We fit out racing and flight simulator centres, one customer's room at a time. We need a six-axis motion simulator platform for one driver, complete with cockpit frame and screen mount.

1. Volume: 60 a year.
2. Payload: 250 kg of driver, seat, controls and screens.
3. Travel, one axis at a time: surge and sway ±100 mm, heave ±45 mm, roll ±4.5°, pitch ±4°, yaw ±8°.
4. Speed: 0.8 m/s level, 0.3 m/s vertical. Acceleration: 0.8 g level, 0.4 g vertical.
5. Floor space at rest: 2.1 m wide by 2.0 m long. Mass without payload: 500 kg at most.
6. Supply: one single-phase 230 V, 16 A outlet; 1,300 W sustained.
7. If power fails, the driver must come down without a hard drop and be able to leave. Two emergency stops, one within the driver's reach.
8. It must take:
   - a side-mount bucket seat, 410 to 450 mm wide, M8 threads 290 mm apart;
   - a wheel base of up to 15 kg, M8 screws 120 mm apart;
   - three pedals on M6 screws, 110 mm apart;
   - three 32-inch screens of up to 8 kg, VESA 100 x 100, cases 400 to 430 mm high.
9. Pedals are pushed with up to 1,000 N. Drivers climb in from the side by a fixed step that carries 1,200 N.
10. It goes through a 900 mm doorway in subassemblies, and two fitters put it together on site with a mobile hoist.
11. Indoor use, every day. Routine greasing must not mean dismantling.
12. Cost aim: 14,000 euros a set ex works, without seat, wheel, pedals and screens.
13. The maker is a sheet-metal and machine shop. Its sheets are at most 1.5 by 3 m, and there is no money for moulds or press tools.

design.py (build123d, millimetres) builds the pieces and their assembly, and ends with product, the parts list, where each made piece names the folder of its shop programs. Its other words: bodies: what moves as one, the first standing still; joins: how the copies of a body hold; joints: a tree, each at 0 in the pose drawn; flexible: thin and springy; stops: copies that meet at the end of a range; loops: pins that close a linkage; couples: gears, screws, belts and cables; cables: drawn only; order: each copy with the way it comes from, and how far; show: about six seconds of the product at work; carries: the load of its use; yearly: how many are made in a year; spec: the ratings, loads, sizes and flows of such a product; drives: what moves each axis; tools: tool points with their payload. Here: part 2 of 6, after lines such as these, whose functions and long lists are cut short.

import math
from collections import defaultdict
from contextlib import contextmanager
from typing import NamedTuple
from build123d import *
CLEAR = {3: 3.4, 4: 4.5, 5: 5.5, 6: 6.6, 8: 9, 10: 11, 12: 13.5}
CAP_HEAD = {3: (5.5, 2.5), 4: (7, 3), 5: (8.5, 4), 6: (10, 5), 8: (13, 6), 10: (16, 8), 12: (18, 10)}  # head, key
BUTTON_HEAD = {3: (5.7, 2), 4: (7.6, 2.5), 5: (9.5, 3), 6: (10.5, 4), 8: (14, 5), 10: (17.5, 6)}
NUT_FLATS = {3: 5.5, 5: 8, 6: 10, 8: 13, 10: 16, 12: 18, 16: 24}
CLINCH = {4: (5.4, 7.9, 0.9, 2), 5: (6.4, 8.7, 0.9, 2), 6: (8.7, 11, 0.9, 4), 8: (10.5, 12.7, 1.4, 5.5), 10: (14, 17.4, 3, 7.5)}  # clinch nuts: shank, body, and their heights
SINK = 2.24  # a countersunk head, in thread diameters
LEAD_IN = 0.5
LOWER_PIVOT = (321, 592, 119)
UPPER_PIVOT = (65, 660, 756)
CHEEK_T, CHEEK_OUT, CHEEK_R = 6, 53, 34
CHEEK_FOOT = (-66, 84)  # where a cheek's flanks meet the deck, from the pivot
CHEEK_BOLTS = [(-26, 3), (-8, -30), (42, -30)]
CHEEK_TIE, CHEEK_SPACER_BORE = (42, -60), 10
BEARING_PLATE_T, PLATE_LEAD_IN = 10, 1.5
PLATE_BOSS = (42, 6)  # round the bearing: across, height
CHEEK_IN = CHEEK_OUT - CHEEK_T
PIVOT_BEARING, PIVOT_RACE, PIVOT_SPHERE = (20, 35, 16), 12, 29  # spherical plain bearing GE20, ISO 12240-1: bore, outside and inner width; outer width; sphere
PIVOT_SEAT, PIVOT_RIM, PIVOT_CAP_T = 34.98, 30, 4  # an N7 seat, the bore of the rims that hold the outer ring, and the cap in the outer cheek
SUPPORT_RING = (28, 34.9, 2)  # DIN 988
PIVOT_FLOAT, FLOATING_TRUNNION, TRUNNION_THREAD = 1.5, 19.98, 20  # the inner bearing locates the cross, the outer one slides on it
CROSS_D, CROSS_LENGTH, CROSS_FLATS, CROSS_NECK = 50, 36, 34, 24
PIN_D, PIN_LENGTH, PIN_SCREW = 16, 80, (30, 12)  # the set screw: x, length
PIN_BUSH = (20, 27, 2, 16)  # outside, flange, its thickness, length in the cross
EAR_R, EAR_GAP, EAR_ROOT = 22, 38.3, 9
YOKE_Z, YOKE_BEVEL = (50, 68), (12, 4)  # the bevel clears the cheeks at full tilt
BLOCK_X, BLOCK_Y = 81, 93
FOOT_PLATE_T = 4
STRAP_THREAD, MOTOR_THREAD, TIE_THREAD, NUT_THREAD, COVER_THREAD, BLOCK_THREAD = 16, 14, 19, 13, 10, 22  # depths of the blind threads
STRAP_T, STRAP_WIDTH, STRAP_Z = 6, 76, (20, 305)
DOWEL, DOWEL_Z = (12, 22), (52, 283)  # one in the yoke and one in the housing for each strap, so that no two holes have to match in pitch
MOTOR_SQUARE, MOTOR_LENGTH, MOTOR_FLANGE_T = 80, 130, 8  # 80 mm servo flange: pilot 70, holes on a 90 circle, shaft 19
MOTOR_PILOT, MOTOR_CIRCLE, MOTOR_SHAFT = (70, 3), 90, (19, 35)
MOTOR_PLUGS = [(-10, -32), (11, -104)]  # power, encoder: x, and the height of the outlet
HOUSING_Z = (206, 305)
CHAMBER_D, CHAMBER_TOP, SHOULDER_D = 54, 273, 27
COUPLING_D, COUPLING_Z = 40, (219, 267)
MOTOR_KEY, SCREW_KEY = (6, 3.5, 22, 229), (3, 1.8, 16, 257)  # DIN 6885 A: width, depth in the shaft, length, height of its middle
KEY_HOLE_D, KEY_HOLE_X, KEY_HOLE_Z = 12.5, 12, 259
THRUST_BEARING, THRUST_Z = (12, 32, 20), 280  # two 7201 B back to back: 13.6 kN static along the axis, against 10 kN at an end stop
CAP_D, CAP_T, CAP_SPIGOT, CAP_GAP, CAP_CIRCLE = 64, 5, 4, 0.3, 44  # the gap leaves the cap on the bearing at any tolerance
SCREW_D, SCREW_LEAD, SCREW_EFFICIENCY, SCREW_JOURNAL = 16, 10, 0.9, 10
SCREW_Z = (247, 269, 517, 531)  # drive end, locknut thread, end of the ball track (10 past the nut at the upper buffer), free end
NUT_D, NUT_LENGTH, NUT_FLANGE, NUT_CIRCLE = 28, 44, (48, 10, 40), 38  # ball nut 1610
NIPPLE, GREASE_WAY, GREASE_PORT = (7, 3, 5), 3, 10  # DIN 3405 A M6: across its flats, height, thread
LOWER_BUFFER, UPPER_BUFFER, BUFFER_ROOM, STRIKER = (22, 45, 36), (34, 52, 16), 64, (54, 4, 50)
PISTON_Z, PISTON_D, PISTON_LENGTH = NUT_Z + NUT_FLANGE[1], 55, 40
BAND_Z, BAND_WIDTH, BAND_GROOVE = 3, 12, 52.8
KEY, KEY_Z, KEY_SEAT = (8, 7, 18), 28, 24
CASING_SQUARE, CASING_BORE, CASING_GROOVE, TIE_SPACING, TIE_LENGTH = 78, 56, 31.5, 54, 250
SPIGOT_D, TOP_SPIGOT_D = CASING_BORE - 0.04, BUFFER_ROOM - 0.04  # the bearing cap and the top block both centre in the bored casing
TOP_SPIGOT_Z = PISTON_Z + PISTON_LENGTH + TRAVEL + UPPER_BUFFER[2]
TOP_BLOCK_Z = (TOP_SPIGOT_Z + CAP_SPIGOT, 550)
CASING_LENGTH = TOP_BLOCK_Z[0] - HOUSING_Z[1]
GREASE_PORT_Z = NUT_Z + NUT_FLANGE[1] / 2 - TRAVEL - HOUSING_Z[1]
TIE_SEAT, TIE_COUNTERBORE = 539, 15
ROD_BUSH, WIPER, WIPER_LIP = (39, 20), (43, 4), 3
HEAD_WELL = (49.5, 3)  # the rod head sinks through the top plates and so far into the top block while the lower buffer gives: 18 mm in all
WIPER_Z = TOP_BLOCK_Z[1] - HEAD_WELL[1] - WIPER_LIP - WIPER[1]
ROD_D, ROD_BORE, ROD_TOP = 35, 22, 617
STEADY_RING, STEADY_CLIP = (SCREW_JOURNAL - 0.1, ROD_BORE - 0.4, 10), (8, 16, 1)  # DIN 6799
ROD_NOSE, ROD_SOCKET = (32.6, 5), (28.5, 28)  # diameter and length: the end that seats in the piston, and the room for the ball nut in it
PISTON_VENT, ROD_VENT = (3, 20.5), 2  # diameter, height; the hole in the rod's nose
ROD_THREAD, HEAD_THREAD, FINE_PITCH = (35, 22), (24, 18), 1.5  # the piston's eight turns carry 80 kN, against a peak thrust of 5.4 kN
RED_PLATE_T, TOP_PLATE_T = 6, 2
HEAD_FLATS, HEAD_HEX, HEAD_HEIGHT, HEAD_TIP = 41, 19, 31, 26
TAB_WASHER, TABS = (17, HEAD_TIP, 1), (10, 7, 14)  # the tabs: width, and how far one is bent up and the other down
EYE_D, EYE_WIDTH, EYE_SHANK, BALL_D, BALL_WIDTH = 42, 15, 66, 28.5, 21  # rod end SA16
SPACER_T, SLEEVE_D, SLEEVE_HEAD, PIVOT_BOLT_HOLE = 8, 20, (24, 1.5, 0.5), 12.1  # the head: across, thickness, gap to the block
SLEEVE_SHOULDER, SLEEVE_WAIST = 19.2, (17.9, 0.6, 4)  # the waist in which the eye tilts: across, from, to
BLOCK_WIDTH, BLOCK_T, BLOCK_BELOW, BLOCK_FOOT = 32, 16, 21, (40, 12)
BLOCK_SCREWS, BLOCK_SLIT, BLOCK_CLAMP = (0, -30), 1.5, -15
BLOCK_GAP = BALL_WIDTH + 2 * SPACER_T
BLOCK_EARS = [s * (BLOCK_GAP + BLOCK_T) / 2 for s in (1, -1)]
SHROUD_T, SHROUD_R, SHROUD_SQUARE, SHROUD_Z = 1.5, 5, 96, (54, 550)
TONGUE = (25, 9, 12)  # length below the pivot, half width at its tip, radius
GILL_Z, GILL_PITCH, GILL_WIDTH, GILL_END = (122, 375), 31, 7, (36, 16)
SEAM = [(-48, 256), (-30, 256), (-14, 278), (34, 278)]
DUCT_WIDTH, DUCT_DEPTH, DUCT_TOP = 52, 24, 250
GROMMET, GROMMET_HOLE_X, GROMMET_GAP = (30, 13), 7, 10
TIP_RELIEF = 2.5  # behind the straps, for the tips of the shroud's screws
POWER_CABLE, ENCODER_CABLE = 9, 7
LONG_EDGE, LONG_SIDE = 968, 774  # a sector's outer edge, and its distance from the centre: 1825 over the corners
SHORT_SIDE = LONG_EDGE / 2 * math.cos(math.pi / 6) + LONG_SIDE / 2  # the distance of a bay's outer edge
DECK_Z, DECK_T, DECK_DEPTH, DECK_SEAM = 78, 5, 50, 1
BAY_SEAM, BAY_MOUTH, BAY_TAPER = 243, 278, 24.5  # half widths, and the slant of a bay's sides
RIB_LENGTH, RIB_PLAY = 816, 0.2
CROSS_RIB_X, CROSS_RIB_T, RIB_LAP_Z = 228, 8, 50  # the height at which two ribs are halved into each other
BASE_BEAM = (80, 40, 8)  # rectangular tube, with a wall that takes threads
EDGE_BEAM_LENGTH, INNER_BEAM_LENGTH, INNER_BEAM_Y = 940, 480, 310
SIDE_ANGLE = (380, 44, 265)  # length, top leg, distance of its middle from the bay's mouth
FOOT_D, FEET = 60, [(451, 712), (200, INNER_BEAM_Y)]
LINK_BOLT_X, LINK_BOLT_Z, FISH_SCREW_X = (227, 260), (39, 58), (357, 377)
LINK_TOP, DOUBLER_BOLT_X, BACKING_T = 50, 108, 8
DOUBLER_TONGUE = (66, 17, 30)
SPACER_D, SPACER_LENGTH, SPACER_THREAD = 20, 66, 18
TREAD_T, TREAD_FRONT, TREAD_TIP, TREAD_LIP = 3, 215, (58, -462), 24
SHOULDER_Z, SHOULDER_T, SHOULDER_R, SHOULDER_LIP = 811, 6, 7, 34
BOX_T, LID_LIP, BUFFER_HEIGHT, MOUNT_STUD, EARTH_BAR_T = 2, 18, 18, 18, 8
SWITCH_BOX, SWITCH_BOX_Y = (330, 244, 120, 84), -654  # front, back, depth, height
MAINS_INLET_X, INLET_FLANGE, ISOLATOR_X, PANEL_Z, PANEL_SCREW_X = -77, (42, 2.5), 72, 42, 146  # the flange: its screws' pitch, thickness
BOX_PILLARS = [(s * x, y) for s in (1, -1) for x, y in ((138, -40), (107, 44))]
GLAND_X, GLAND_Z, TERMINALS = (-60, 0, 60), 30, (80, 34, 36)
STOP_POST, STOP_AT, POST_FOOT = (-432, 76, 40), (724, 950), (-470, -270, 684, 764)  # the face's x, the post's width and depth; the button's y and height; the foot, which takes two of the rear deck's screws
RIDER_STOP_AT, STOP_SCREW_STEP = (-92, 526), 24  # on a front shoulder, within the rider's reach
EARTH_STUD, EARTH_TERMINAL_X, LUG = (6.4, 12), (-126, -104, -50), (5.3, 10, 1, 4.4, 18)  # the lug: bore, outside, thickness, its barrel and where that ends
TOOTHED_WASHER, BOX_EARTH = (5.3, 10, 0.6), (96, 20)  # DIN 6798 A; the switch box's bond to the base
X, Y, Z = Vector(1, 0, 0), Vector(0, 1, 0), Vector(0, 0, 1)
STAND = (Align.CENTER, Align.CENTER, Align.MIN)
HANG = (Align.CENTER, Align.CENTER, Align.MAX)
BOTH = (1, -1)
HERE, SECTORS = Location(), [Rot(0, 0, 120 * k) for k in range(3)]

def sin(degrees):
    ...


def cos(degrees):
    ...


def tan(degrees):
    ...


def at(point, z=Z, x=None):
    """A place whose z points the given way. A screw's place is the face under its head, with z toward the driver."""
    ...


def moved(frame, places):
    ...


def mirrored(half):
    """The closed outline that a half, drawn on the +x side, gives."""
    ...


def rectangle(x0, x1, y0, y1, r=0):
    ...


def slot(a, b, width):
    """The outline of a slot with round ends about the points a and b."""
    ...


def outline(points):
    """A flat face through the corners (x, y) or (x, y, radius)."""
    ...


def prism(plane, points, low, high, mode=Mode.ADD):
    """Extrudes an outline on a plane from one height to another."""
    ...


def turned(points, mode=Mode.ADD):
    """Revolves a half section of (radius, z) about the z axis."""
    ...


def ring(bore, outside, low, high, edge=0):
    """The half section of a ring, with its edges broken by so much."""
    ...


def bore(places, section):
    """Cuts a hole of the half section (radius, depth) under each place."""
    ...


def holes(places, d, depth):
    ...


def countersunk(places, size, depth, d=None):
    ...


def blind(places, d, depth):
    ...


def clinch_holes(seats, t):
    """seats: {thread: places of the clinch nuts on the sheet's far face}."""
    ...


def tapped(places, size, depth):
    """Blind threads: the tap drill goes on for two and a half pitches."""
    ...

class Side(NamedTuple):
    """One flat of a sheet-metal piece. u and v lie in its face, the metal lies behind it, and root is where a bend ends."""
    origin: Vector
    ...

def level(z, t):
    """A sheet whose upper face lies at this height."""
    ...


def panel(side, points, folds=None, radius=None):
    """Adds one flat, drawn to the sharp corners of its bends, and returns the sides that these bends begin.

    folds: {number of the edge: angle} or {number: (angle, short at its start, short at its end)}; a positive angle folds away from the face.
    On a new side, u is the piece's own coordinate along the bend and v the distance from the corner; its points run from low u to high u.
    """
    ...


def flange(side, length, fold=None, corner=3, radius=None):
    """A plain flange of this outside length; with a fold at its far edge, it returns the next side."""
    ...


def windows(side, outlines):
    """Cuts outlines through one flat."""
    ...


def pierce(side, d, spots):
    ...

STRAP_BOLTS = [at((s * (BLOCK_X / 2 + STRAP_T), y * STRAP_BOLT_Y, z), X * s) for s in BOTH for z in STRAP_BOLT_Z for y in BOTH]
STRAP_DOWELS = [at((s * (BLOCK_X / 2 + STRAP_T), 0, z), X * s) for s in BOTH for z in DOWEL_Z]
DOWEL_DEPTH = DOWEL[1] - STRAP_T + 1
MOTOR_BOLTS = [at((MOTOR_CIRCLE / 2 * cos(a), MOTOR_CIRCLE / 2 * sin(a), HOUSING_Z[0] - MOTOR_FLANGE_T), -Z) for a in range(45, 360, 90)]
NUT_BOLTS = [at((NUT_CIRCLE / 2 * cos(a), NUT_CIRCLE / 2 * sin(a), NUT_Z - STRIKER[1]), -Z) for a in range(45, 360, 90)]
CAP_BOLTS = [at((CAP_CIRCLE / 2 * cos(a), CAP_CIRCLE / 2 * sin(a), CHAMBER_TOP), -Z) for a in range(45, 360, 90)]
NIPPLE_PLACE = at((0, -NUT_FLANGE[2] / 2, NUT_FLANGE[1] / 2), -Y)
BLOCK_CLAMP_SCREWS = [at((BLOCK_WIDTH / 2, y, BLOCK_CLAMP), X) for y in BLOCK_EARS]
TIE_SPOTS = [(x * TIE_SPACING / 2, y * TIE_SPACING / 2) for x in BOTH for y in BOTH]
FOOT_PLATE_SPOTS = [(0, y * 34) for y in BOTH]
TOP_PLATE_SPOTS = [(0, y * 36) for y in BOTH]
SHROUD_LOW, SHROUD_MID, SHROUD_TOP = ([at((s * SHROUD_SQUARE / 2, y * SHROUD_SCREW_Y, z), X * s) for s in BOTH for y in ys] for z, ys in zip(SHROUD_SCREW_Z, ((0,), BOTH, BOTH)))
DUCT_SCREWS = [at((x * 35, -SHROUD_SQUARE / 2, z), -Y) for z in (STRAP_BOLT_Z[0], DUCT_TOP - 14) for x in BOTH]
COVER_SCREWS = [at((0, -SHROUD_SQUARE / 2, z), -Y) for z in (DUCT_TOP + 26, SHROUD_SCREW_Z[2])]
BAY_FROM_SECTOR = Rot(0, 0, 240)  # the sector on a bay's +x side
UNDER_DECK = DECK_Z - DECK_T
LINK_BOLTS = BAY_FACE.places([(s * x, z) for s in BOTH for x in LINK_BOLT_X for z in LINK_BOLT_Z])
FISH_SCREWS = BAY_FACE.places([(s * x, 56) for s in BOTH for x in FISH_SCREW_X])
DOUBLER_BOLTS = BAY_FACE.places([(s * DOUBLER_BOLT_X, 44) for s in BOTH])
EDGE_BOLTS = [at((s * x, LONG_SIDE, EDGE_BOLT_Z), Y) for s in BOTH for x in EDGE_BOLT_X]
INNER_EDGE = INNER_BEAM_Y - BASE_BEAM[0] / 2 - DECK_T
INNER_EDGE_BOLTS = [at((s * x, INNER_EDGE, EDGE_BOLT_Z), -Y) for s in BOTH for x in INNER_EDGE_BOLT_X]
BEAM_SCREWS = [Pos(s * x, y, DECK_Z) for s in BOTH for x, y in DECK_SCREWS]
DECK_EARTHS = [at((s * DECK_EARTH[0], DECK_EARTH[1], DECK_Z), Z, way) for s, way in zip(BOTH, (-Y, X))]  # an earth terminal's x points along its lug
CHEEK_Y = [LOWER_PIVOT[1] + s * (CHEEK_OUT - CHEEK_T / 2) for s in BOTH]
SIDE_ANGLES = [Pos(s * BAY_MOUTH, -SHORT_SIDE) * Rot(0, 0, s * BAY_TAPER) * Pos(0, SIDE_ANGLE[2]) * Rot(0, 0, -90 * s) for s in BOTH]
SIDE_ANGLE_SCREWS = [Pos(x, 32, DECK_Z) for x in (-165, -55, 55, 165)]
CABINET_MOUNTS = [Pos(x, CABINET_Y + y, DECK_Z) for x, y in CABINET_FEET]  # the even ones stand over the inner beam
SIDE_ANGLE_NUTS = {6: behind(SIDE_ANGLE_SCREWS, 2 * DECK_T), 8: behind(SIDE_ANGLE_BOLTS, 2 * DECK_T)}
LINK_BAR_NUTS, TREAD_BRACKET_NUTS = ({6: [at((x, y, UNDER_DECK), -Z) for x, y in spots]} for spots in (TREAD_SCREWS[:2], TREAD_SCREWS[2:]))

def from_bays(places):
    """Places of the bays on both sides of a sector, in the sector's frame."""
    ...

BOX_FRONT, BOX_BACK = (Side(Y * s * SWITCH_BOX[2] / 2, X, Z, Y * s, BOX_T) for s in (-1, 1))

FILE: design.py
BOX_TOP_SCREWS, BOX_PILLAR_SCREWS = ([at((x, y, z), way) for x, y in BOX_PILLARS] for z, way in ((SWITCH_BOX[3], Z), (0, -Z)))
INLET_SCREWS = BOX_FRONT.places([(MAINS_INLET_X + s * INLET_FLANGE[0] / 2, PANEL_Z) for s in BOTH], INLET_FLANGE[1])
EARTH_BAR_SCREWS = BOX_FRONT.places([(s * PANEL_SCREW_X, 13) for s in BOTH])
EARTH_TERMINALS = [at(BOX_FRONT.point(x, 13, -BOX_T - EARTH_BAR_T), Y, Z) for x in EARTH_TERMINAL_X]
BOX_LID_STUD = at(BOX_FRONT.point(EARTH_TERMINAL_X[0], SWITCH_BOX[3] - 12, -2 * BOX_T), Y, X)
SWITCH_BOX_EARTH = at(BOX_BACK.point(*BOX_EARTH), Y, X)
TERMINAL_PLACE = Pos(0, 6)
GLANDS = BOX_BACK.places([(x, GLAND_Z) for x in GLAND_X])
STOP_FACE = Side(X * STOP_POST[0], Y, Z, -X, TREAD_T)
STOP_SCREWS = [at((s * STOP_SCREW_STEP, s * STOP_SCREW_STEP, -TREAD_T), -Z) for s in BOTH]  # under a stop box
POST_STOP, RIDER_STOP = at(STOP_FACE.point(*STOP_AT), -X, Z), Pos(*RIDER_STOP_AT, SHOULDER_Z + TREAD_T)
POST_SCREWS = [p * Pos(0, 0, BACKING_T) for p in BEAM_SCREWS[5:7]]


# ======================================================================== Standard parts
def hexagon(flats):
    return [(flats / 2 / cos(30) * cos(a), flats / 2 / cos(30) * sin(a)) for a in range(0, 360, 60)]


def make_cap_screw(d, length):
    """ISO 4762."""
    head, key = CAP_HEAD[d]
    with BuildPart() as part:
        turned([(0, -length), (d / 2, -length), (d / 2, 0), (head / 2, 0), (head / 2, 0.9 * d), (head / 2 - 0.1 * d, d), (0, d)])
        prism(Plane.XY, hexagon(key), 0.45 * d, d, Mode.SUBTRACT)
    return part.part


def make_button_screw(d, length):
    """ISO 7380."""
    head, key = BUTTON_HEAD[d]
    with BuildPart() as part:
        turned([(0, -length), (d / 2, -length), (d / 2, 0), (head / 2, 0), (head / 2, 0.1 * d), (0.36 * head, 0.38 * d), (0.62 * key, 0.55 * d), (0, 0.55 * d)])
        prism(Plane.XY, hexagon(key), 0.2 * d, d, Mode.SUBTRACT)
    return part.part


def make_countersunk_screw(d, length):
    """ISO 10642."""
    with BuildPart() as part:
        turned([(0, -length), (d / 2, -length), (d / 2, (1 - SINK) * d / 2), (SINK * d / 2, 0), (0, 0)])
        prism(Plane.XY, hexagon(BUTTON_HEAD[d][1]), -0.44 * d, 0, Mode.SUBTRACT)
    return part.part


def nut(d, height, collar=0):
    """A hexagon nut; a locknut has a collar round its nylon insert."""
    flats = NUT_FLATS[d]
    with BuildPart() as part:
        prism(Plane.XY, hexagon(flats), 0, height)
        turned([(d / 2, 0), (flats / 2 - 0.1, 0), (0.6 * flats, 0.08 * flats), (0.6 * flats, height - 0.08 * flats), (flats / 2 - 0.1, height), (d / 2, height)], Mode.INTERSECT)
        if collar:
            turned([(d / 2, height), (0.47 * flats, height), (0.4 * flats, height + collar), (d / 2, height + collar)])
    return part.part


def plain_ring(inside, outside, height, edge=0):
    with BuildPart() as part:
        turned(ring(inside, outside, 0, height, edge))
    return part.part


def clinch_nut(size):
    shank, body, sunk, height = CLINCH[size]
    with BuildPart() as part:
        turned([(size / 2, -sunk), (shank / 2, -sunk), (shank / 2, 0), (body / 2, 0), (body / 2, height), (size / 2, height)])
    return part.part


def make_clinch_nut_m4():
    return clinch_nut(4)


def make_clinch_nut_m5():
    return clinch_nut(5)


def make_clinch_nut_m6():
    return clinch_nut(6)


def make_clinch_nut_m8():
    return clinch_nut(8)


def make_clinch_nut_m10():
    return clinch_nut(10)


def make_locknut_m3():
    return nut(3, 2.4, 1.6)


def make_locknut_m5():
    return nut(5, 4.7, 1.5)


def make_locknut_m6():
    return nut(6, 5.2, 1.8)


def make_locknut_m8():
    return nut(8, 6.8, 2.4)


def make_locknut_m10():
    return nut(10, 8.4, 3)


def make_locknut_m12():
    return nut(12, 10.8, 3.6)


# ======================================================================== Leg, from the foot up
def cheek_flanks(drop):
    """A cheek's outline from its outer foot over the pivot to its inner foot; drop is the deck's depth below the pivot."""
    turns = [math.atan2(-drop, x) + s * math.acos(CHEEK_R / math.hypot(x, drop)) for x, s in zip(CHEEK_FOOT[::-1], BOTH)]
    middle, half = (turns[0] + turns[1] % math.tau) / 2, (turns[1] % math.tau - turns[0]) / 2
    peak = CHEEK_R / math.cos(half)
    return [(CHEEK_FOOT[1], -drop), (peak * math.cos(middle), peak * math.sin(middle), CHEEK_R), (CHEEK_FOOT[0], -drop)]


def bearing_plate_outline():
    outer, peak, inner = cheek_flanks(LOWER_PIVOT[2] - DECK_Z)
    return [(*outer, 3), peak, (*inner, 3)]


def make_bearing_plate():
    """The red plate inside a cheek. It stands on the deck, and its shoulder and the cheek's rim hold a pivot bearing and its ring between them."""
    seat, t, width = PIVOT_SEAT / 2, BEARING_PLATE_T + PLATE_BOSS[1], SUPPORT_RING[2] + PIVOT_RACE
    foot = DECK_Z - LOWER_PIVOT[2]
    with BuildPart() as part:
        prism(Plane.XY, bearing_plate_outline(), -BEARING_PLATE_T, 0)
        Cylinder(PLATE_BOSS[0] / 2, t, align=HANG)
        bore([HERE], [(seat + LEAD_IN, 0), (seat, LEAD_IN), (seat, width), (PIVOT_RIM / 2, width), (PIVOT_RIM / 2, t)])
        holes([Pos(x, y) for x, y in CHEEK_BOLTS], 8, BEARING_PLATE_T)
        prism(Plane.YZ, [(foot, -PLATE_LEAD_IN), (foot + PLATE_LEAD_IN, 0), (foot, 0)], *CHEEK_FOOT, Mode.SUBTRACT)
    return part.part


def make_bearing_plate_left():
    with BuildPart() as part:
        add(mirror(make_bearing_plate(), Plane.YZ, mode=Mode.PRIVATE))
    return part.part


def make_pivot_bearing_inner():
    with BuildPart() as part:
        Sphere(PIVOT_SPHERE / 2)
        Box(PIVOT_SPHERE + 1, PIVOT_SPHERE + 1, PIVOT_BEARING[2], mode=Mode.INTERSECT)
        Hole(PIVOT_BEARING[0] / 2)
    return part.part


def make_pivot_bearing_outer():
    with BuildPart() as part:
        turned(ring(0, PIVOT_BEARING[1], -PIVOT_RACE / 2, PIVOT_RACE / 2, 0.3))
        Sphere(PIVOT_SPHERE / 2 + 0.03, mode=Mode.SUBTRACT)
    return part.part


def make_support_ring():
    """Fills the seat between a pivot bearing's outer ring and the cheek."""
    return plain_ring(*SUPPORT_RING)


def make_pivot_cap():
    with BuildPart() as part:
        turned(ring(0, PIVOT_RIM, -PIVOT_CAP_T, 0, 1))
        holes([at(Z * -PIVOT_CAP_T, -Z)], PIVOT_RIM - 5, PIVOT_CAP_T - 1.5)
    return part.part


def cross_section(floating=False):
    """Half of the cross, from its middle out to one trunnion."""
    seat, edge = (FLOATING_TRUNNION if floating else PIVOT_BEARING[0]) / 2, LEAD_IN
    shoulder, end = CHEEK_IN - PIVOT_BEARING[2] - PIVOT_FLOAT * floating, CHEEK_IN - (PIVOT_FLOAT if floating else 0.5)
    return [(CROSS_D / 2, CROSS_LENGTH / 2 - 1), (CROSS_D / 2 - 1, CROSS_LENGTH / 2), (CROSS_NECK / 2, CROSS_LENGTH / 2, 2), (CROSS_NECK / 2, shoulder), (seat, shoulder), (seat, end - edge), (seat - edge, end), (0, end)]


def make_cross():
    """The cross of the lower joint: ground trunnions along z, and the seat of two bushes along x."""
    half, seat = cross_section(), PIN_BUSH[0] / 2
    with BuildPart() as part:
        turned([(r, -z, *rest) for r, z, *rest in half[::-1]] + cross_section(floating=True))
        tapped([at(Z * -half[-1][1], -Z)], 10, TRUNNION_THREAD)
        Box(CROSS_FLATS, 2 * CROSS_D, 2 * CHEEK_OUT, mode=Mode.INTERSECT)
        bore([at(X * CROSS_FLATS / 2, X)], [(seat + LEAD_IN, 0), (seat, LEAD_IN), (seat, CROSS_FLATS - LEAD_IN), (seat + LEAD_IN, CROSS_FLATS)])
    return part.part


def make_pin_bush():
    outside, collar, thick, length = PIN_BUSH
    with BuildPart() as part:
        turned([(PIN_D / 2 + 0.02, -length), (outside / 2, -length), (outside / 2, 0), (collar / 2, 0), (collar / 2, thick), (PIN_D / 2 + 0.02, thick)])
    return part.part


def make_yoke_pin():
    return plain_ring(0, PIN_D, PIN_LENGTH, 1.6)


def make_set_screw():
    with BuildPart() as part:
        turned([(0, -PIN_SCREW[1]), (2.4, -PIN_SCREW[1]), (3, 0.6 - PIN_SCREW[1]), (3, 0), (0, 0)])
        prism(Plane.XY, hexagon(3), -4.7, 0, Mode.SUBTRACT)
    return part.part


def behind_straps(places):
    return [p * Pos(0, 0, -SHROUD_T - STRAP_T) for p in places]


def dowel_holes(low, high):
    """The places of the dowels' holes in the block that lies between two heights."""
    return [p * Pos(0, 0, -STRAP_T) for p in STRAP_DOWELS if low < p.position.Z < high]


def make_dowel():
    return plain_ring(0, *DOWEL, 1.2)


def yoke_outline():
    low, high = YOKE_Z
    return mirrored([(EAR_R, -EAR_R, EAR_R), (EAR_R, low, EAR_ROOT), (BLOCK_Y / 2 - YOKE_BEVEL[0], low), (BLOCK_Y / 2, low + YOKE_BEVEL[1]), (BLOCK_Y / 2, high)])

def make_yoke():
    with BuildPart() as part:
        prism(Plane.YZ, yoke_outline(), -BLOCK_X / 2, BLOCK_X / 2)
        prism(Plane.XY, rectangle(-EAR_GAP / 2, EAR_GAP / 2, -BLOCK_Y, BLOCK_Y), -EAR_R, YOKE_Z[0], Mode.SUBTRACT)
        holes([at((PIN_SCREW[0], 0, -EAR_R - 1), -Z, X)], 6, EAR_R)
        bore([at(X * BLOCK_X / 2, X)], [(PIN_D / 2 + LEAD_IN, 0), (PIN_D / 2, LEAD_IN), (PIN_D / 2, BLOCK_X - LEAD_IN), (PIN_D / 2 + LEAD_IN, BLOCK_X)])
        tapped([p * Pos(0, 0, -STRAP_T) for p in STRAP_BOLTS if p.position.Z < YOKE_Z[1]], 6, STRAP_THREAD)
        blind(dowel_holes(0, YOKE_Z[1]), DOWEL[0], DOWEL_DEPTH)
        tapped([p * Pos(0, 0, -SHROUD_T) for p in DUCT_SCREWS[:2]], 5, COVER_THREAD)
        blind(behind_straps(SHROUD_LOW), CLEAR[6], TIP_RELIEF)
        tapped([Pos(x, y, YOKE_Z[1]) for x, y in FOOT_PLATE_SPOTS], 5, COVER_THREAD)
    return part.part


def make_foot_plate():
    """The red plate on the yoke, which closes the cable duct from below."""
    top, reach = level(YOKE_Z[1] + FOOT_PLATE_T, FOOT_PLATE_T), -SHROUD_SQUARE / 2 - DUCT_DEPTH
    with BuildPart() as part:
        panel(top, mirrored([(DUCT_WIDTH / 2, reach, 3), (DUCT_WIDTH / 2, -BLOCK_Y / 2 + 1, 1), (BLOCK_X / 2 - 0.5, -BLOCK_Y / 2 + 1, 2), (BLOCK_X / 2 - 0.5, BLOCK_Y / 2 - 1, 2)]))
        pierce(top, CLEAR[5], FOOT_PLATE_SPOTS)
    return part.part


def make_motor_strap():
    """Two straps carry the leg's load past the motor. A dowel at each end takes it, 2.7 kN at peak thrust; the screws hold the bare faces together."""
    face, half = Side(X * (BLOCK_X / 2 + STRAP_T), Y, Z, X, STRAP_T), STRAP_WIDTH / 2
    with BuildPart() as part:
        panel(face, mirrored([(18, STRAP_Z[0], 4), (half, YOKE_Z[0], 4), (half, STRAP_Z[1], 4)]))
        countersunk(STRAP_BOLTS[:4], 6, STRAP_T)
        holes(STRAP_DOWELS[:2], DOWEL[0], STRAP_T)
        holes(SHROUD_LOW[:1] + SHROUD_MID[:2], 6, STRAP_T + SHROUD_T)
    return part.part


def make_servo_motor():
    """Case, stator and encoder, below the flange face; its two plugs point up the cable duct."""
    half, waist = MOTOR_SQUARE / 2, 25.5
    with BuildPart() as part:
        prism(Plane.XY, rectangle(-half, half, -half, half, 6), -MOTOR_FLANGE_T, 0)
        prism(Plane.XY, mirrored([(waist, -half), (waist, -waist, 5), (half, -waist), (half, waist), (waist, waist, 5), (waist, half)]), -102, -MOTOR_FLANGE_T)
        turned(ring(0, 70, -MOTOR_LENGTH, -102, 2))
        Cylinder(MOTOR_PILOT[0] / 2 - 0.02, MOTOR_PILOT[1], align=STAND)
        for x, z in MOTOR_PLUGS:
            prism(Plane.XY, rectangle(x - 9, x + 9, -67, -30, 2), z - 22, z)
        holes([Pos(p.position.X, p.position.Y) for p in MOTOR_BOLTS], CLEAR[6], MOTOR_FLANGE_T)
        holes([Pos(0, 0, MOTOR_PILOT[1])], MOTOR_SHAFT[0] + 0.1, 112)
        holes([Pos(0, 0, -22)], 45, 66)
    return part.part


def shaft_key(key, d, drop=0, mode=Mode.ADD):
    """A parallel key on the -x side of a shaft."""
    width, sunk, length, z = key
    prism(Plane.YZ, slot((0, z - drop - (length - width) / 2), (0, z - drop + (length - width) / 2), width), sunk - d / 2 - width, sunk - d / 2, mode)


def make_servo_rotor():
    with BuildPart() as part:
        turned(ring(0, MOTOR_SHAFT[0], -108, MOTOR_SHAFT[1], 1))
        turned(ring(0, 44, -87.8, -22.2))
        shaft_key(MOTOR_KEY, MOTOR_SHAFT[0], HOUSING_Z[0])
    return part.part


def make_coupling():
    """A double-disc coupling with a keyed clamp hub at each end; it takes up the offset between the housing's two seats."""
    low, high = COUPLING_Z
    with BuildPart() as part:
        turned(ring(SCREW_JOURNAL, COUPLING_D, low, high, 1))
        turned(ring(34, COUPLING_D, low + 21, high - 21), Mode.SUBTRACT)
        holes([at(Z * low, -Z)], MOTOR_SHAFT[0], 25)
        prism(Plane.XY, rectangle(0, COUPLING_D, -0.75, 0.75), low, low + 17, Mode.SUBTRACT)
        prism(Plane.XY, rectangle(0, COUPLING_D, -0.75, 0.75), high - 17, high, Mode.SUBTRACT)
        for (width, sunk, _, _), d, ends in ((MOTOR_KEY, MOTOR_SHAFT[0], (low, low + 25)), (SCREW_KEY, SCREW_JOURNAL, (low + 25, high))):
            prism(Plane.XY, rectangle(sunk - d / 2 - width - 0.2, 0, -width / 2, width / 2), *ends, Mode.SUBTRACT)
    return part.part


def housing_bore():
    """(radius, z) from the motor's H7 pilot up to the recess of the bearing cap."""
    (low, high), pilot, seat, floor = HOUSING_Z, MOTOR_PILOT[0] / 2, THRUST_BEARING[1] / 2, HOUSING_Z[1] - CAP_T - CAP_GAP
    return [(pilot + LEAD_IN, low), (pilot, low + LEAD_IN), (pilot, low + 4), (CHAMBER_D / 2, low + 4), (CHAMBER_D / 2, CHAMBER_TOP), (SHOULDER_D / 2, CHAMBER_TOP), (SHOULDER_D / 2, THRUST_Z),
            (seat, THRUST_Z), (seat, floor - LEAD_IN), (seat + LEAD_IN, floor), (CAP_D / 2, floor), (CAP_D / 2, high - LEAD_IN), (CAP_D / 2 + LEAD_IN, high)]


def make_bearing_housing():
    low, high = HOUSING_Z
    with BuildPart() as part:
        prism(Plane.XY, rectangle(-BLOCK_X / 2, BLOCK_X / 2, -BLOCK_Y / 2, BLOCK_Y / 2), low, high)
        turned([(0, low), *housing_bore(), (0, high)], Mode.SUBTRACT)
        holes([at((KEY_HOLE_X, -BLOCK_Y / 2, KEY_HOLE_Z), -Y)], KEY_HOLE_D, BLOCK_Y / 2 - 5)  # for the key of the coupling's clamp
        tapped([p * Pos(0, 0, -MOTOR_FLANGE_T) for p in MOTOR_BOLTS], 6, MOTOR_THREAD)
        tapped([Pos(x, y, high) for x, y in TIE_SPOTS], 8, TIE_THREAD)
        holes(CAP_BOLTS, CLEAR[5], high - CHAMBER_TOP)
        blind(behind_straps(SHROUD_MID), CLEAR[6], TIP_RELIEF)
        tapped([p * Pos(0, 0, -STRAP_T) for p in STRAP_BOLTS if p.position.Z > low], 6, STRAP_THREAD)
        blind(dowel_holes(low, high), DOWEL[0], DOWEL_DEPTH)
        tapped([p * Pos(0, 0, -SHROUD_T) for p in DUCT_SCREWS[2:] + COVER_SCREWS[:1]], 5, COVER_THREAD)
    return part.part


def make_thrust_bearing_inner():
    return plain_ring(THRUST_BEARING[0], 19, THRUST_BEARING[2])


def make_thrust_bearing_outer():
    return plain_ring(19.1, THRUST_BEARING[1], THRUST_BEARING[2], 0.5)


def make_bearing_locknut():
    """Its boss bears on the inner ring alone."""
    with BuildPart() as part:
        prism(Plane.XY, rectangle(-9.5, 9.5, -9.5, 9.5), 0, 8)
        turned([(6, 0), (9, 0), (9, 1), (12, 1), (12, 8), (6, 8)], Mode.INTERSECT)
    return part.part


def bearing_cap_section():
    top, rim, spigot = CAP_T + CAP_SPIGOT, CAP_D / 2 - 0.02, SPIGOT_D / 2
    return [(SHOULDER_D / 2, 0), (rim - LEAD_IN, 0), (rim, LEAD_IN), (rim, CAP_T - CAP_GAP), (spigot, CAP_T - CAP_GAP), (spigot, top - LEAD_IN), (spigot - LEAD_IN, top), (9, top), (9, 1), (SHOULDER_D / 2, 1)]


def make_bearing_cap():
    """Four screws from the coupling chamber draw it on the bearing's outer ring; its spigot centres the casing."""
    with BuildPart() as part:
        turned(bearing_cap_section())
        holes([at((p.position.X, p.position.Y, 0), -Z) for p in CAP_BOLTS], 5, CAP_T + CAP_SPIGOT)
    return part.part


def make_lower_buffer():
    return plain_ring(*LOWER_BUFFER)


def make_upper_buffer():
    return plain_ring(*UPPER_BUFFER)


def make_striker():
    """Under the ball nut's flange: it hides the screws' heads, and meets the whole face of the lower buffer."""
    across, t, flats = STRIKER
    with BuildPart() as part:
        turned(ring(SCREW_D + 4, across, 0, t))
        Box(across, flats, t, align=STAND, mode=Mode.INTERSECT)
        countersunk([at((p.position.X, p.position.Y, 0), -Z) for p in NUT_BOLTS], 5, t)
    return part.part


def make_ball_screw():
    start, thread, track, end = SCREW_Z
    journal, seat, shoulder = SCREW_JOURNAL / 2, THRUST_BEARING[0] / 2, THRUST_Z + THRUST_BEARING[2]
    with BuildPart() as part:
        turned([(0, start), (journal - LEAD_IN, start), (journal, start + LEAD_IN), (journal, thread), (seat, thread), (seat, shoulder), (SCREW_D / 2, shoulder), (SCREW_D / 2, track),
                (journal, track), (journal, end - LEAD_IN), (journal - LEAD_IN, end), (0, end)])
        turned(ring(STEADY_CLIP[0], SCREW_D, track + STEADY_RING[2], track + STEADY_RING[2] + STEADY_CLIP[2] + 0.05), Mode.SUBTRACT)
        shaft_key(SCREW_KEY, SCREW_JOURNAL, mode=Mode.SUBTRACT)
    return part.part


def make_screw_key():
    with BuildPart() as part:
        shaft_key(SCREW_KEY, SCREW_JOURNAL)
    return part.part


def make_steady_clip():
    groove, outside, thick = STEADY_CLIP
    with BuildPart() as part:
        turned(ring(groove, outside, 0, thick))
        prism(Plane.XY, rectangle(0, outside, -3.5, 3.5), 0, thick, Mode.SUBTRACT)
    return part.part


def make_ball_nut():
    across, thick, flats = NUT_FLANGE
    with BuildPart() as part:
        Cylinder(across / 2, thick, align=STAND)
        Box(across, flats, 2 * thick, mode=Mode.INTERSECT)
        turned(ring(0, NUT_D - 0.04, thick - 1, thick + NUT_LENGTH, LEAD_IN))
        holes([Pos(0, 0, thick + NUT_LENGTH)], SCREW_D + 0.1, thick + NUT_LENGTH)
        holes([Pos(p.position.X, p.position.Y, thick) for p in NUT_BOLTS], CLEAR[5], thick)
        bore([NIPPLE_PLACE], [(3, 0), (3, NIPPLE[2] + 2), (GREASE_WAY / 2, NIPPLE[2] + 2), (GREASE_WAY / 2, flats / 2)])
    return part.part


def make_grease_nipple():
    flats, height, length = NIPPLE
    with BuildPart() as part:
        prism(Plane.XY, hexagon(flats), 0, height)
        Cylinder(3, length, align=HANG)
        bore([Pos(0, 0, height)], [(2.8, 0), (1, 1.8), (1, height + length)])
    return part.part


def make_steady_ring():
    """On the screw's free end; it slides in the rod."""
    return plain_ring(*STEADY_RING, LEAD_IN)


def make_piston():
    (thread, depth), core = ROD_THREAD, (ROD_THREAD[0] - FINE_PITCH) / 2
    with BuildPart() as part:
        turned(ring(NUT_D, PISTON_D, 0, PISTON_LENGTH, LEAD_IN))
        turned(ring(BAND_GROOVE, PISTON_D, BAND_Z, BAND_Z + BAND_WIDTH), Mode.SUBTRACT)
        bore([Pos(0, 0, PISTON_LENGTH)], [(thread / 2, 0), (thread / 2, depth - ROD_NOSE[1]), (core, depth - ROD_NOSE[1]), (core, depth)])
        tapped([at((p.position.X, p.position.Y, 0), -Z) for p in NUT_BOLTS], 5, NUT_THREAD)
        holes([at((0, PISTON_D / 2, PISTON_VENT[1]), Y)], PISTON_VENT[0], PISTON_D / 2)  # vents the rod's bore
        for side in BOTH:
            prism(Plane.YZ, key_outline(KEY_Z), *sorted((side * KEY_SEAT, side * PISTON_D)), Mode.SUBTRACT)
    return part.part


def key_outline(z=0):
    width, _, length = KEY
    return slot((0, z - (length - width) / 2), (0, z + (length - width) / 2), width)


def make_piston_key():
    with BuildPart() as part:
        prism(Plane.YZ, key_outline(), KEY_SEAT, KEY_SEAT + KEY[1])
    return part.part


def make_guide_band():
    with BuildPart() as part:
        turned(ring(BAND_GROOVE, CASING_BORE - 0.06, 0, BAND_WIDTH - 0.2))
        Box(2, CASING_BORE, BAND_WIDTH, align=(Align.CENTER, Align.MIN, Align.MIN), mode=Mode.SUBTRACT)
    return part.part


ROD_Z = PISTON_Z + PISTON_LENGTH  # where the rod leaves the piston
ROD_VENT_PLACE = at((0, ROD_NOSE[0] / 2, PISTON_VENT[1] - PISTON_LENGTH), Y)


def rod_section():
    (thread, depth), top, inner = ROD_THREAD, ROD_TOP - ROD_Z, HEAD_THREAD[0] / 2
    core, nose, socket, floor = inner - FINE_PITCH / 2, ROD_NOSE[0] / 2, ROD_SOCKET[0] / 2, ROD_SOCKET[1] - depth
    return [(socket, -depth), (nose, -depth), (nose, ROD_NOSE[1] - depth), (thread / 2, ROD_NOSE[1] - depth + thread / 2 - nose), (thread / 2, -3), (nose, -3), (nose, 0),
            (ROD_D / 2 - 0.02, 0), (ROD_D / 2 - 0.02, top - 1), (ROD_D / 2 - 1, top),
            (inner, top), (inner, top - HEAD_THREAD[1] - 1), (core, top - HEAD_THREAD[1] - 1), (core, top - HEAD_THREAD[1] - 4), (ROD_BORE / 2, top - HEAD_THREAD[1] - 5),
            (ROD_BORE / 2, floor + LEAD_IN), (ROD_BORE / 2 + LEAD_IN, floor), (socket, floor)]


def make_rod():
    """Bored true to its outside and reamed H8 for the steady ring; ground to f7 and hard-chromed."""
    with BuildPart() as part:
        turned(rod_section())
        holes([ROD_VENT_PLACE], ROD_VENT, ROD_NOSE[0] / 2)
    return part.part


def casing_profile(hole=CASING_BORE):
    half, groove = CASING_SQUARE / 2, KEY[0] / 2 + 0.15
    with BuildSketch() as sketch:
        RectangleRounded(CASING_SQUARE, CASING_SQUARE, 8)
        Circle(hole / 2, mode=Mode.SUBTRACT)
        RectangleRounded(2 * CASING_GROOVE, 2 * groove, 0.4, mode=Mode.SUBTRACT)
        with Locations(*TIE_SPOTS):
            Circle(CLEAR[8] / 2, mode=Mode.SUBTRACT)
        with Locations((0, half), (0, -half)):
            RectangleRounded(30, 8, 2, mode=Mode.SUBTRACT)
    return sketch.sketch


def make_casing():
    """An extrusion with two grooves for the piston's keys, faced at both ends and bored H8."""
    with BuildPart() as part:
        extrude(casing_profile(), CASING_LENGTH)
        bore([Rot(180, 0, 0)], [(CASING_BORE / 2 + LEAD_IN, 0), (CASING_BORE / 2 - LEAD_IN, 2 * LEAD_IN)])
        bore([Pos(0, 0, CASING_LENGTH)], [(BUFFER_ROOM / 2 + LEAD_IN, 0), (BUFFER_ROOM / 2, LEAD_IN), (BUFFER_ROOM / 2, CAP_SPIGOT + UPPER_BUFFER[2])])  # the upper buffer bulges here
        holes([at((0, -CASING_SQUARE / 2, GREASE_PORT_Z), -Y)], GREASE_PORT, CASING_SQUARE / 2)  # breather, behind the back cover; the nut's nipple faces it when the leg has sunk
    return part.part


def top_block_outline():
    return rectangle(-BLOCK_Y / 2, BLOCK_Y / 2, -BLOCK_Y / 2, BLOCK_Y / 2, SHROUD_R + 1)


def make_top_block():
    """The rod's guide: its spigot, its face on the casing and the bush's seat are cut in one clamping."""
    (low, high), seat, well = TOP_BLOCK_Z, ROD_BUSH[0] / 2, HEAD_WELL[1]
    with BuildPart() as part:
        prism(Plane.XY, top_block_outline(), low, high)
        turned(ring(0, TOP_SPIGOT_D, TOP_SPIGOT_Z, high, LEAD_IN))
        holes([Pos(0, 0, high)], *HEAD_WELL)
        bore([Pos(0, 0, high)], [(WIPER[0] / 2 + LEAD_IN, well), (WIPER[0] / 2, well + LEAD_IN), (WIPER[0] / 2, high - WIPER_Z), (ROD_D / 2 + 0.5, high - WIPER_Z), (ROD_D / 2 + 0.5, high - low)])
        bore([at(Z * TOP_SPIGOT_Z, -Z)], [(seat + LEAD_IN, 0), (seat, LEAD_IN), (seat, ROD_BUSH[1])])
        bore([Pos(x, y, high) for x, y in TIE_SPOTS], [(TIE_COUNTERBORE / 2, 0), (TIE_COUNTERBORE / 2, high - TIE_SEAT), (CLEAR[8] / 2, high - TIE_SEAT), (CLEAR[8] / 2, high - low)])
        tapped([Pos(x, y, high) for x, y in TOP_PLATE_SPOTS], 5, COVER_THREAD)
        tapped([p * Pos(0, 0, -SHROUD_T) for p in SHROUD_TOP], 6, COVER_THREAD)
        tapped([COVER_SCREWS[1] * Pos(0, 0, -SHROUD_T)], 5, COVER_THREAD)
    return part.part


def make_tie_bolt():
    return make_cap_screw(8, TIE_LENGTH)


def make_rod_bush():
    return plain_ring(ROD_D + 0.03, *ROD_BUSH, LEAD_IN)


def make_wiper():
    with BuildPart() as part:
        turned([(ROD_D / 2 + 1.5, 0), (WIPER[0] / 2, 0), (WIPER[0] / 2, WIPER[1]), (ROD_D / 2 + 1.5, WIPER[1]), (ROD_D / 2 + 0.6, WIPER[1] + WIPER_LIP), (ROD_D / 2 - 0.2, WIPER[1] + WIPER_LIP), (ROD_D / 2 - 0.2, WIPER[1] + WIPER_LIP / 2)])
    return part.part


def leg_lid(t, hole):
    top, half = level(t, t), SHROUD_SQUARE / 2
    with BuildPart() as part:
        panel(top, rectangle(-half, half, -half, half, SHROUD_R + SHROUD_T))
        pierce(top, hole, [(0, 0)])
        pierce(top, CLEAR[5], TOP_PLATE_SPOTS)
    return part.part


def make_red_plate():
    return leg_lid(RED_PLATE_T, HEAD_WELL[0] + 6)


def make_top_plate():
    return leg_lid(TOP_PLATE_T, HEAD_WELL[0])


def rod_head_section():
    (thread, depth), corner = HEAD_THREAD, HEAD_FLATS / 2 / cos(30)
    return [(8, -depth), (thread / 2 - 1, -depth), (thread / 2, 1 - depth), (thread / 2, -3), (thread / 2 - 1.1, -3), (thread / 2 - 1.1, 0), (corner - 4, 0), (corner + 1, 2.5), (corner + 1, HEAD_HEX - 4), (HEAD_TIP / 2, HEAD_HEIGHT), (8, HEAD_HEIGHT)]


def make_rod_head():
    with BuildPart() as part:
        prism(Plane.XY, hexagon(HEAD_FLATS), -HEAD_THREAD[1], HEAD_HEIGHT)
        turned(rod_head_section(), Mode.INTERSECT)
    return part.part


def make_jam_nut_m16():
    return nut(16, 8)


def make_tab_washer():
    """Once the jam nut is tight, one tab is bent against it and the other against the rod head."""
    (inside, outside, t), (width, up, down), near, far = TAB_WASHER, TABS, -NUT_FLATS[16] / 2 - 0.1, HEAD_FLATS / 2 + 0.1
    with BuildPart() as part:
        prism(Plane.YZ, [(near - t, 0, 1.5 * t), (far, 0, t / 2), (far, -down), (far + t, -down), (far + t, t, 1.5 * t), (near, t, t / 2), (near, up), (near - t, up)], -width / 2, width / 2)
        Cylinder(outside / 2, t, align=STAND)
        Hole(inside / 2)
    return part.part


def eye(across, width, ball, thread, length):
    """A male rod end: the eye's axis is y, the shank points down."""
    with BuildPart() as part:
        revolve(outline(rectangle(0, across / 2, -width / 2, width / 2)[:1] + [(across / 2, -width / 2, 3), (across / 2, width / 2, 3), (0, width / 2)]), Axis.Y)
        turned([(0, -length), (thread / 2, -length), (thread / 2, -across / 2 - 3), (width / 2 - 1, -across / 2 + 3), (0, -across / 2 + 3)])
        Sphere(ball / 2 + 0.03, rotation=(90, 0, 0), mode=Mode.SUBTRACT)
    return part.part


def make_rod_end():
    return eye(EYE_D, EYE_WIDTH, BALL_D, 16, EYE_SHANK)


def make_rod_end_ball():
    with BuildPart() as part:
        Sphere(BALL_D / 2)
        Box(BALL_D + 1, BALL_D + 1, BALL_WIDTH, mode=Mode.INTERSECT)
        Hole(8)
    return part.part


def ball_spacer_section():
    inner, spigot, sleeve, (head, thick, gap), (waist, start, end) = PIVOT_BOLT_HOLE / 2, 7.98, SLEEVE_D / 2 - 0.02, SLEEVE_HEAD, SLEEVE_WAIST
    under = SPACER_T + BLOCK_T + gap
    return [(inner, -10), (spigot - 1, -10), (spigot, -7), (spigot, 0), (SLEEVE_SHOULDER / 2, 0), (waist / 2, start), (waist / 2, end), (sleeve, end + 1),
            (sleeve, under), (head / 2, under), (head / 2, under + thick), (inner, under + thick)]


def make_ball_spacer():
    """A sleeve that is pushed through an ear of the joint block into the ball: its taper finds the bore, and its waist gives the eye room to tilt."""
    with BuildPart() as part:
        turned(ball_spacer_section())
    return part.part


def joint_block_outline():
    half, top = BLOCK_WIDTH / 2, SHOULDER_Z - SHOULDER_T - UPPER_PIVOT[2]
    return [(half, -BLOCK_BELOW, 2), (half, top), (-BLOCK_FOOT[0], top), (-BLOCK_FOOT[0], top - BLOCK_FOOT[1], 2), (-half, top - BLOCK_FOOT[1], 6.5), (-half, -BLOCK_BELOW, 2)]


def make_joint_block():
    """The clevis over a rod end. Its two ears are reamed in line, and the slit of each closes on a ball spacer."""
    half, top, seat, side = BLOCK_WIDTH / 2, joint_block_outline()[1][1], SLEEVE_D / 2, BLOCK_GAP / 2 + BLOCK_T
    with BuildPart() as part:
        prism(Plane.XZ, joint_block_outline(), -side, side)
        prism(Plane.XY, rectangle(-BLOCK_FOOT[0], half, -BLOCK_GAP / 2, BLOCK_GAP / 2), -BLOCK_BELOW, top - BLOCK_FOOT[1], Mode.SUBTRACT)  # the bridge between the ears lies behind the shoulder's lip
        bore([at(Y * side, Y)], [(seat + LEAD_IN, 0), (seat, LEAD_IN), (seat, 2 * side - LEAD_IN), (seat + LEAD_IN, 2 * side)])
        tapped([Pos(BLOCK_SCREWS[0], y, top) for y in BLOCK_EARS], 8, BLOCK_THREAD)
        holes([Pos(BLOCK_SCREWS[1], y, top) for y in BLOCK_EARS], CLEAR[8], BLOCK_FOOT[1])
        bore(BLOCK_CLAMP_SCREWS, [(CLEAR[5] / 2, 0), (CLEAR[5] / 2, half), (2.5, half), (2.5, BLOCK_WIDTH)])
        Box(BLOCK_SLIT, 2 * side, BLOCK_BELOW, align=HANG, mode=Mode.SUBTRACT)
    return part.part


def seam_outline():
    """A cut 1.8 high along the stepped seam."""
    return [(y, z - 0.9) for y, z in SEAM] + [(y, z + 0.9) for y, z in SEAM[::-1]]


def make_shroud():
    half, (low, high) = SHROUD_SQUARE / 2, SHROUD_Z
    face, edge = Side(Y * half, X, Z, Y, SHROUD_T), SHROUD_R + SHROUD_T
    with BuildPart() as part:
        for side in panel(face, rectangle(-half, half, low, high), {1: 90, 3: 90}, SHROUD_R):
            panel(side, [(low, edge + 2), *[(-TONGUE[0], half - s * TONGUE[1], TONGUE[2]) for s in BOTH], (low, SHROUD_SQUARE, 6), (high, SHROUD_SQUARE, 2)])
            windows(side, [[(z, half - y) for y, z in seam_outline()]])
        with Locations(*[(s * (GILL_END[0] + 10), GILL_END[1] + 20, z + k * GILL_PITCH) for s in BOTH for z in GILL_Z for k in range(4)]):
            Box(20, 40, GILL_WIDTH, mode=Mode.SUBTRACT)
        holes(SHROUD_LOW + SHROUD_MID + SHROUD_TOP, CLEAR[6], SHROUD_T)
    return part.part


def make_back_cover():
    face, half = Side(Y * -SHROUD_SQUARE / 2, X, Z, -Y, SHROUD_T), BLOCK_Y / 2 - 0.3
    with BuildPart() as part:
        panel(face, rectangle(-half, half, DUCT_TOP + 0.5, SHROUD_Z[1] - 0.5, 1))
        holes(COVER_SCREWS, CLEAR[5], SHROUD_T)
    return part.part


GROMMET_PLACE = Pos(0, -SHROUD_SQUARE / 2 - 11, DUCT_TOP)


def make_cable_duct():
    """The hat over the motor's plugs, on the inner face of the leg."""
    face, half, low = Side(Y * (-SHROUD_SQUARE / 2 - DUCT_DEPTH), X, Z, -Y, SHROUD_T), DUCT_WIDTH / 2, YOKE_Z[1] + FOOT_PLATE_T + 0.5
    brim = BLOCK_Y / 2 - 0.3 - half + SHROUD_T
    with BuildPart() as part:
        right, lid, left = panel(face, rectangle(-half, half, low, DUCT_TOP), {1: 90, 2: 90, 3: 90})
        flange(lid, DUCT_DEPTH + 0.5, corner=1)
        for wall in (right, left):
            foot = flange(wall, DUCT_DEPTH, -90)
            (start, root), (end, _) = foot.root
            panel(foot, [(start, root + 1), (SHROUD_Z[0] - 2, root + 1, 1), (SHROUD_Z[0] - 2, brim - SHROUD_T, 1), (DUCT_TOP, brim - SHROUD_T, 1), (DUCT_TOP, root + 1, 1), (end, root + 1)])
        holes(DUCT_SCREWS, CLEAR[5], SHROUD_T)
        prism(Plane(GROMMET_PLACE), grommet_outline(), -SHROUD_T, 0, Mode.SUBTRACT)
        prism(Plane(GROMMET_PLACE), rectangle(-GROMMET_GAP / 2, GROMMET_GAP / 2, 0, DUCT_DEPTH), -SHROUD_T, 0, Mode.SUBTRACT)  # cables pass with their plugs on
    return part.part


def grommet_outline(more=0):
    return slot(((GROMMET[1] - GROMMET[0]) / 2, 0), ((GROMMET[0] - GROMMET[1]) / 2, 0), GROMMET[1] + 2 * more)


def make_grommet():
    """Grips the motor cable and the encoder cable."""
    with BuildPart() as part:
        prism(Plane.XY, grommet_outline(), -SHROUD_T, 0)
        prism(Plane.XY, grommet_outline(2), 0, 4)
        prism(Plane.XY, grommet_outline(0.7), -SHROUD_T - 2, -SHROUD_T)
        holes([Pos(-GROMMET_HOLE_X, 0, 4)], POWER_CABLE, 10)
        holes([Pos(GROMMET_HOLE_X, 0, 4)], ENCODER_CABLE, 10)
    return part.part


# ======================================================================== Base
def deck_corner(x, y):
    """A point of the bay beside a sector, in the sector's frame."""
    return tuple((BAY_FROM_SECTOR.inverse() * Pos(x, y)).position)[:2]


def deck_edge(y):
    """The point of a sector's slanted edge that lies so far out."""
    mouth_x, mouth_y = deck_corner(BAY_MOUTH, -SHORT_SIDE)
    return mouth_x - (mouth_y - y) * tan(60 - BAY_TAPER), y

def deck_openings(top):
    """A window under each leg, a slot for each cheek, and the holes of all that stands on a sector's floor or hangs under it."""
    x, y = LOWER_PIVOT[:2]
    for middle, reach in ((y, CHEEK_IN - BEARING_PLATE_T), *[(cheek, CHEEK_T / 2 + 0.3) for cheek in CHEEK_Y]):
        windows(top, [rectangle(*sorted((s * (x + CHEEK_FOOT[0] - 1), s * (x + CHEEK_FOOT[1] + 1))), middle - reach, middle + reach) for s in BOTH])
    holes(BEAM_SCREWS + CABINET_MOUNTS + from_bays([frame * p for frame in SIDE_ANGLES for p in SIDE_ANGLE_SCREWS]), CLEAR[6], DECK_T)


def make_deck():
    """The outer plate of a sector's floor. It meets the inner one in a seam over the inner cheek rib."""
    tongue, top = 24, level(DECK_Z, DECK_T)
    half = [deck_edge(CHEEK_Y[1] + DECK_SEAM / 2), (*deck_corner(BAY_MOUTH - tongue * tan(BAY_TAPER), tongue - SHORT_SIDE), 3),
            deck_corner(BAY_SEAM, tongue - SHORT_SIDE), deck_corner(BAY_SEAM, -SHORT_SIDE), (LONG_EDGE / 2, LONG_SIDE)]
    with BuildPart() as part:
        for side in panel(top, mirrored(half), {3: 90, 4: 90, 5: 90}):
            flange(side, DECK_DEPTH, corner=2)
        deck_openings(top)
        holes(EDGE_BOLTS + from_bays(LINK_BOLTS), CLEAR[8], DECK_T)
        holes(from_bays(FISH_SCREWS) + DECK_EARTHS, CLEAR[5], DECK_T)
    return part.part


def make_inner_deck():
    """Under a cabinet; its flange is bolted to the inner beam."""
    top, corner = level(DECK_Z, DECK_T), deck_edge(INNER_EDGE)
    short = corner[0] - INNER_BEAM_LENGTH / 2
    with BuildPart() as part:
        side, = panel(top, mirrored([corner, deck_edge(CHEEK_Y[1] - DECK_SEAM / 2)]), {3: (90, short, short)})
        flange(side, DECK_DEPTH, corner=2)
        deck_openings(top)
        holes(INNER_EDGE_BOLTS, CLEAR[8], DECK_T)
    return part.part


def make_cheek_rib():
    """Runs under the deck, and rises through its slots as the cheeks of two legs."""
    face, (x, _, z) = Side(Y * CHEEK_T / 2, X, Z, Y, CHEEK_T), LOWER_PIVOT
    hump = [(x + u, z + v, *r) for u, v, *r in cheek_flanks(z - DECK_Z)]
    with BuildPart() as part:
        panel(face, mirrored([(RIB_LENGTH / 2, DECK_Z - DECK_DEPTH), (RIB_LENGTH / 2, UNDER_DECK), (hump[0][0], UNDER_DECK), *hump, (hump[2][0], UNDER_DECK)]))
        pierce(face, PIVOT_RIM, [(s * x, z) for s in BOTH])  # the bearing's outer ring bears on its rim
        pierce(face, CLEAR[8], [(s * (x + u), z + v) for s in BOTH for u, v in [*CHEEK_BOLTS, CHEEK_TIE]])
        windows(face, [lap(s * CROSS_RIB_X, CROSS_RIB_T, 0, RIB_LAP_Z) for s in BOTH])
    return part.part


def make_cheek_spacer():
    """Holds two cheeks to their distance, under the window of a leg."""
    return plain_ring(CHEEK_SPACER_BORE, SPACER_D, 2 * CHEEK_IN, LEAD_IN)


def lap(middle, t, low, high):
    """The slot for a rib of this thickness."""
    return rectangle(middle - (t + RIB_PLAY) / 2, middle + (t + RIB_PLAY) / 2, low, high)


def base_rib(start):
    """A rib under the deck that runs from so far out to the edge beam; returns its face."""
    face = Side(X * CROSS_RIB_T / 2, Y, Z, X, CROSS_RIB_T)
    panel(face, rectangle(start, LONG_SIDE - DECK_T - BASE_BEAM[0], DECK_Z - DECK_DEPTH, UNDER_DECK))
    return face


def make_cross_rib():
    """Takes a leg's load from both cheek ribs to the two beams, and its slots space the cheeks."""
    with BuildPart() as part:
        windows(base_rib(INNER_BEAM_Y + BASE_BEAM[0] / 2), [lap(y, CHEEK_T, RIB_LAP_Z, DECK_Z) for y in CHEEK_Y])
    return part.part


def make_end_rib():
    """Ties the ends of both cheek ribs to the edge beam, beside a foot."""
    with BuildPart() as part:
        base_rib(LOWER_PIVOT[1] - CHEEK_OUT - CHEEK_T)
    return part.part


EDGE_BEAM_PLACE = Pos(0, LONG_SIDE - DECK_T - BASE_BEAM[0] / 2, UNDER_DECK - BASE_BEAM[1] / 2)
INNER_BEAM_PLACE = Pos(0, INNER_BEAM_Y, UNDER_DECK - BASE_BEAM[1] / 2)


def base_beam(length, place, foot, bolts):
    width, height, wall = BASE_BEAM
    with BuildPart() as part:
        prism(Plane.YZ, rectangle(-width / 2, width / 2, -height / 2, height / 2, 1.5 * wall), -length / 2, length / 2)
        prism(Plane.YZ, rectangle(wall - width / 2, width / 2 - wall, wall - height / 2, height / 2 - wall, wall / 2), -length / 2, length / 2, Mode.SUBTRACT)
        holes(moved(place.inverse(), BEAM_SCREWS + CABINET_MOUNTS), 6, DECK_T + wall)
        holes([at((s * foot[0], foot[1] - place.position.Y, -height / 2), -Z) for s in BOTH], 12, wall)
        holes(moved(place.inverse(), bolts), 8, DECK_T + wall)
    return part.part


def make_edge_beam():
    return base_beam(EDGE_BEAM_LENGTH, EDGE_BEAM_PLACE, FEET[0], EDGE_BOLTS)


def make_inner_beam():
    return base_beam(INNER_BEAM_LENGTH, INNER_BEAM_PLACE, FEET[1], INNER_EDGE_BOLTS)


def make_levelling_foot():
    top = UNDER_DECK - BASE_BEAM[1]
    with BuildPart() as part:
        turned([(0, 0), (FOOT_D / 2, 0, 2), (FOOT_D / 2, top - 9, 2), (6, top - 7), (6, top + 18), (0, top + 18)])
        prism(Plane.XY, hexagon(NUT_FLATS[12]), top - 8, top)
    return part.part


def make_side_angle():
    length, leg, _ = SIDE_ANGLE
    with BuildPart() as part:
        side, = panel(level(UNDER_DECK, DECK_T), [(-length / 2, 0), (length / 2, 0), (length / 2, leg, 3), (-length / 2, leg, 3)], {0: 90})
        flange(side, DECK_DEPTH - DECK_T)
        clinch_holes(SIDE_ANGLE_NUTS, DECK_T)
    return part.part


def make_link_bar():
    """Closes a bay's outer edge."""
    top, half = level(DECK_Z, DECK_T), BAY_SEAM - 0.5
    with BuildPart() as part:
        side, = panel(top, [(-half, -SHORT_SIDE), (half, -SHORT_SIDE), (half, LINK_TOP - SHORT_SIDE, 3), (-half, LINK_TOP - SHORT_SIDE, 3)], {0: 90})
        flange(side, DECK_DEPTH, corner=2)
        holes(LINK_BOLTS + DOUBLER_BOLTS, CLEAR[8], DECK_T)
        clinch_holes(LINK_BAR_NUTS, DECK_T)
    return part.part


FISH_MIDDLE = (LINK_BOLT_X[0] + FISH_SCREW_X[1]) / 2


def make_fishplate():
    """Behind the seam between a deck and a link bar."""
    face, reach = Side(Y * -BACKING_T / 2, X, Z, -Y, BACKING_T), FISH_MIDDLE - LINK_BOLT_X[0] + 14
    with BuildPart() as part:
        panel(face, rectangle(-reach, reach, DECK_Z - DECK_DEPTH + 1, UNDER_DECK - DECK_T, 2))
        pierce(face, 8, [(x - FISH_MIDDLE, z) for x in LINK_BOLT_X for z in LINK_BOLT_Z])
        pierce(face, 5, [(p.position.X - FISH_MIDDLE, p.position.Z) for p in FISH_SCREWS[:2]])
    return part.part


def make_link_doubler():
    """Stiffens the link bar under a foot on the tread."""
    face, (half, low, root) = Side(Y * (DECK_T - SHORT_SIDE), X, Z, -Y, BACKING_T), DOUBLER_TONGUE
    with BuildPart() as part:
        panel(face, mirrored([(half, low, 2), (half, root, 2), (DOUBLER_BOLT_X + 16, root, 2), (DOUBLER_BOLT_X + 16, UNDER_DECK - DECK_T, 2)]))
        holes(DOUBLER_BOLTS, 8, DECK_T + BACKING_T)
    return part.part
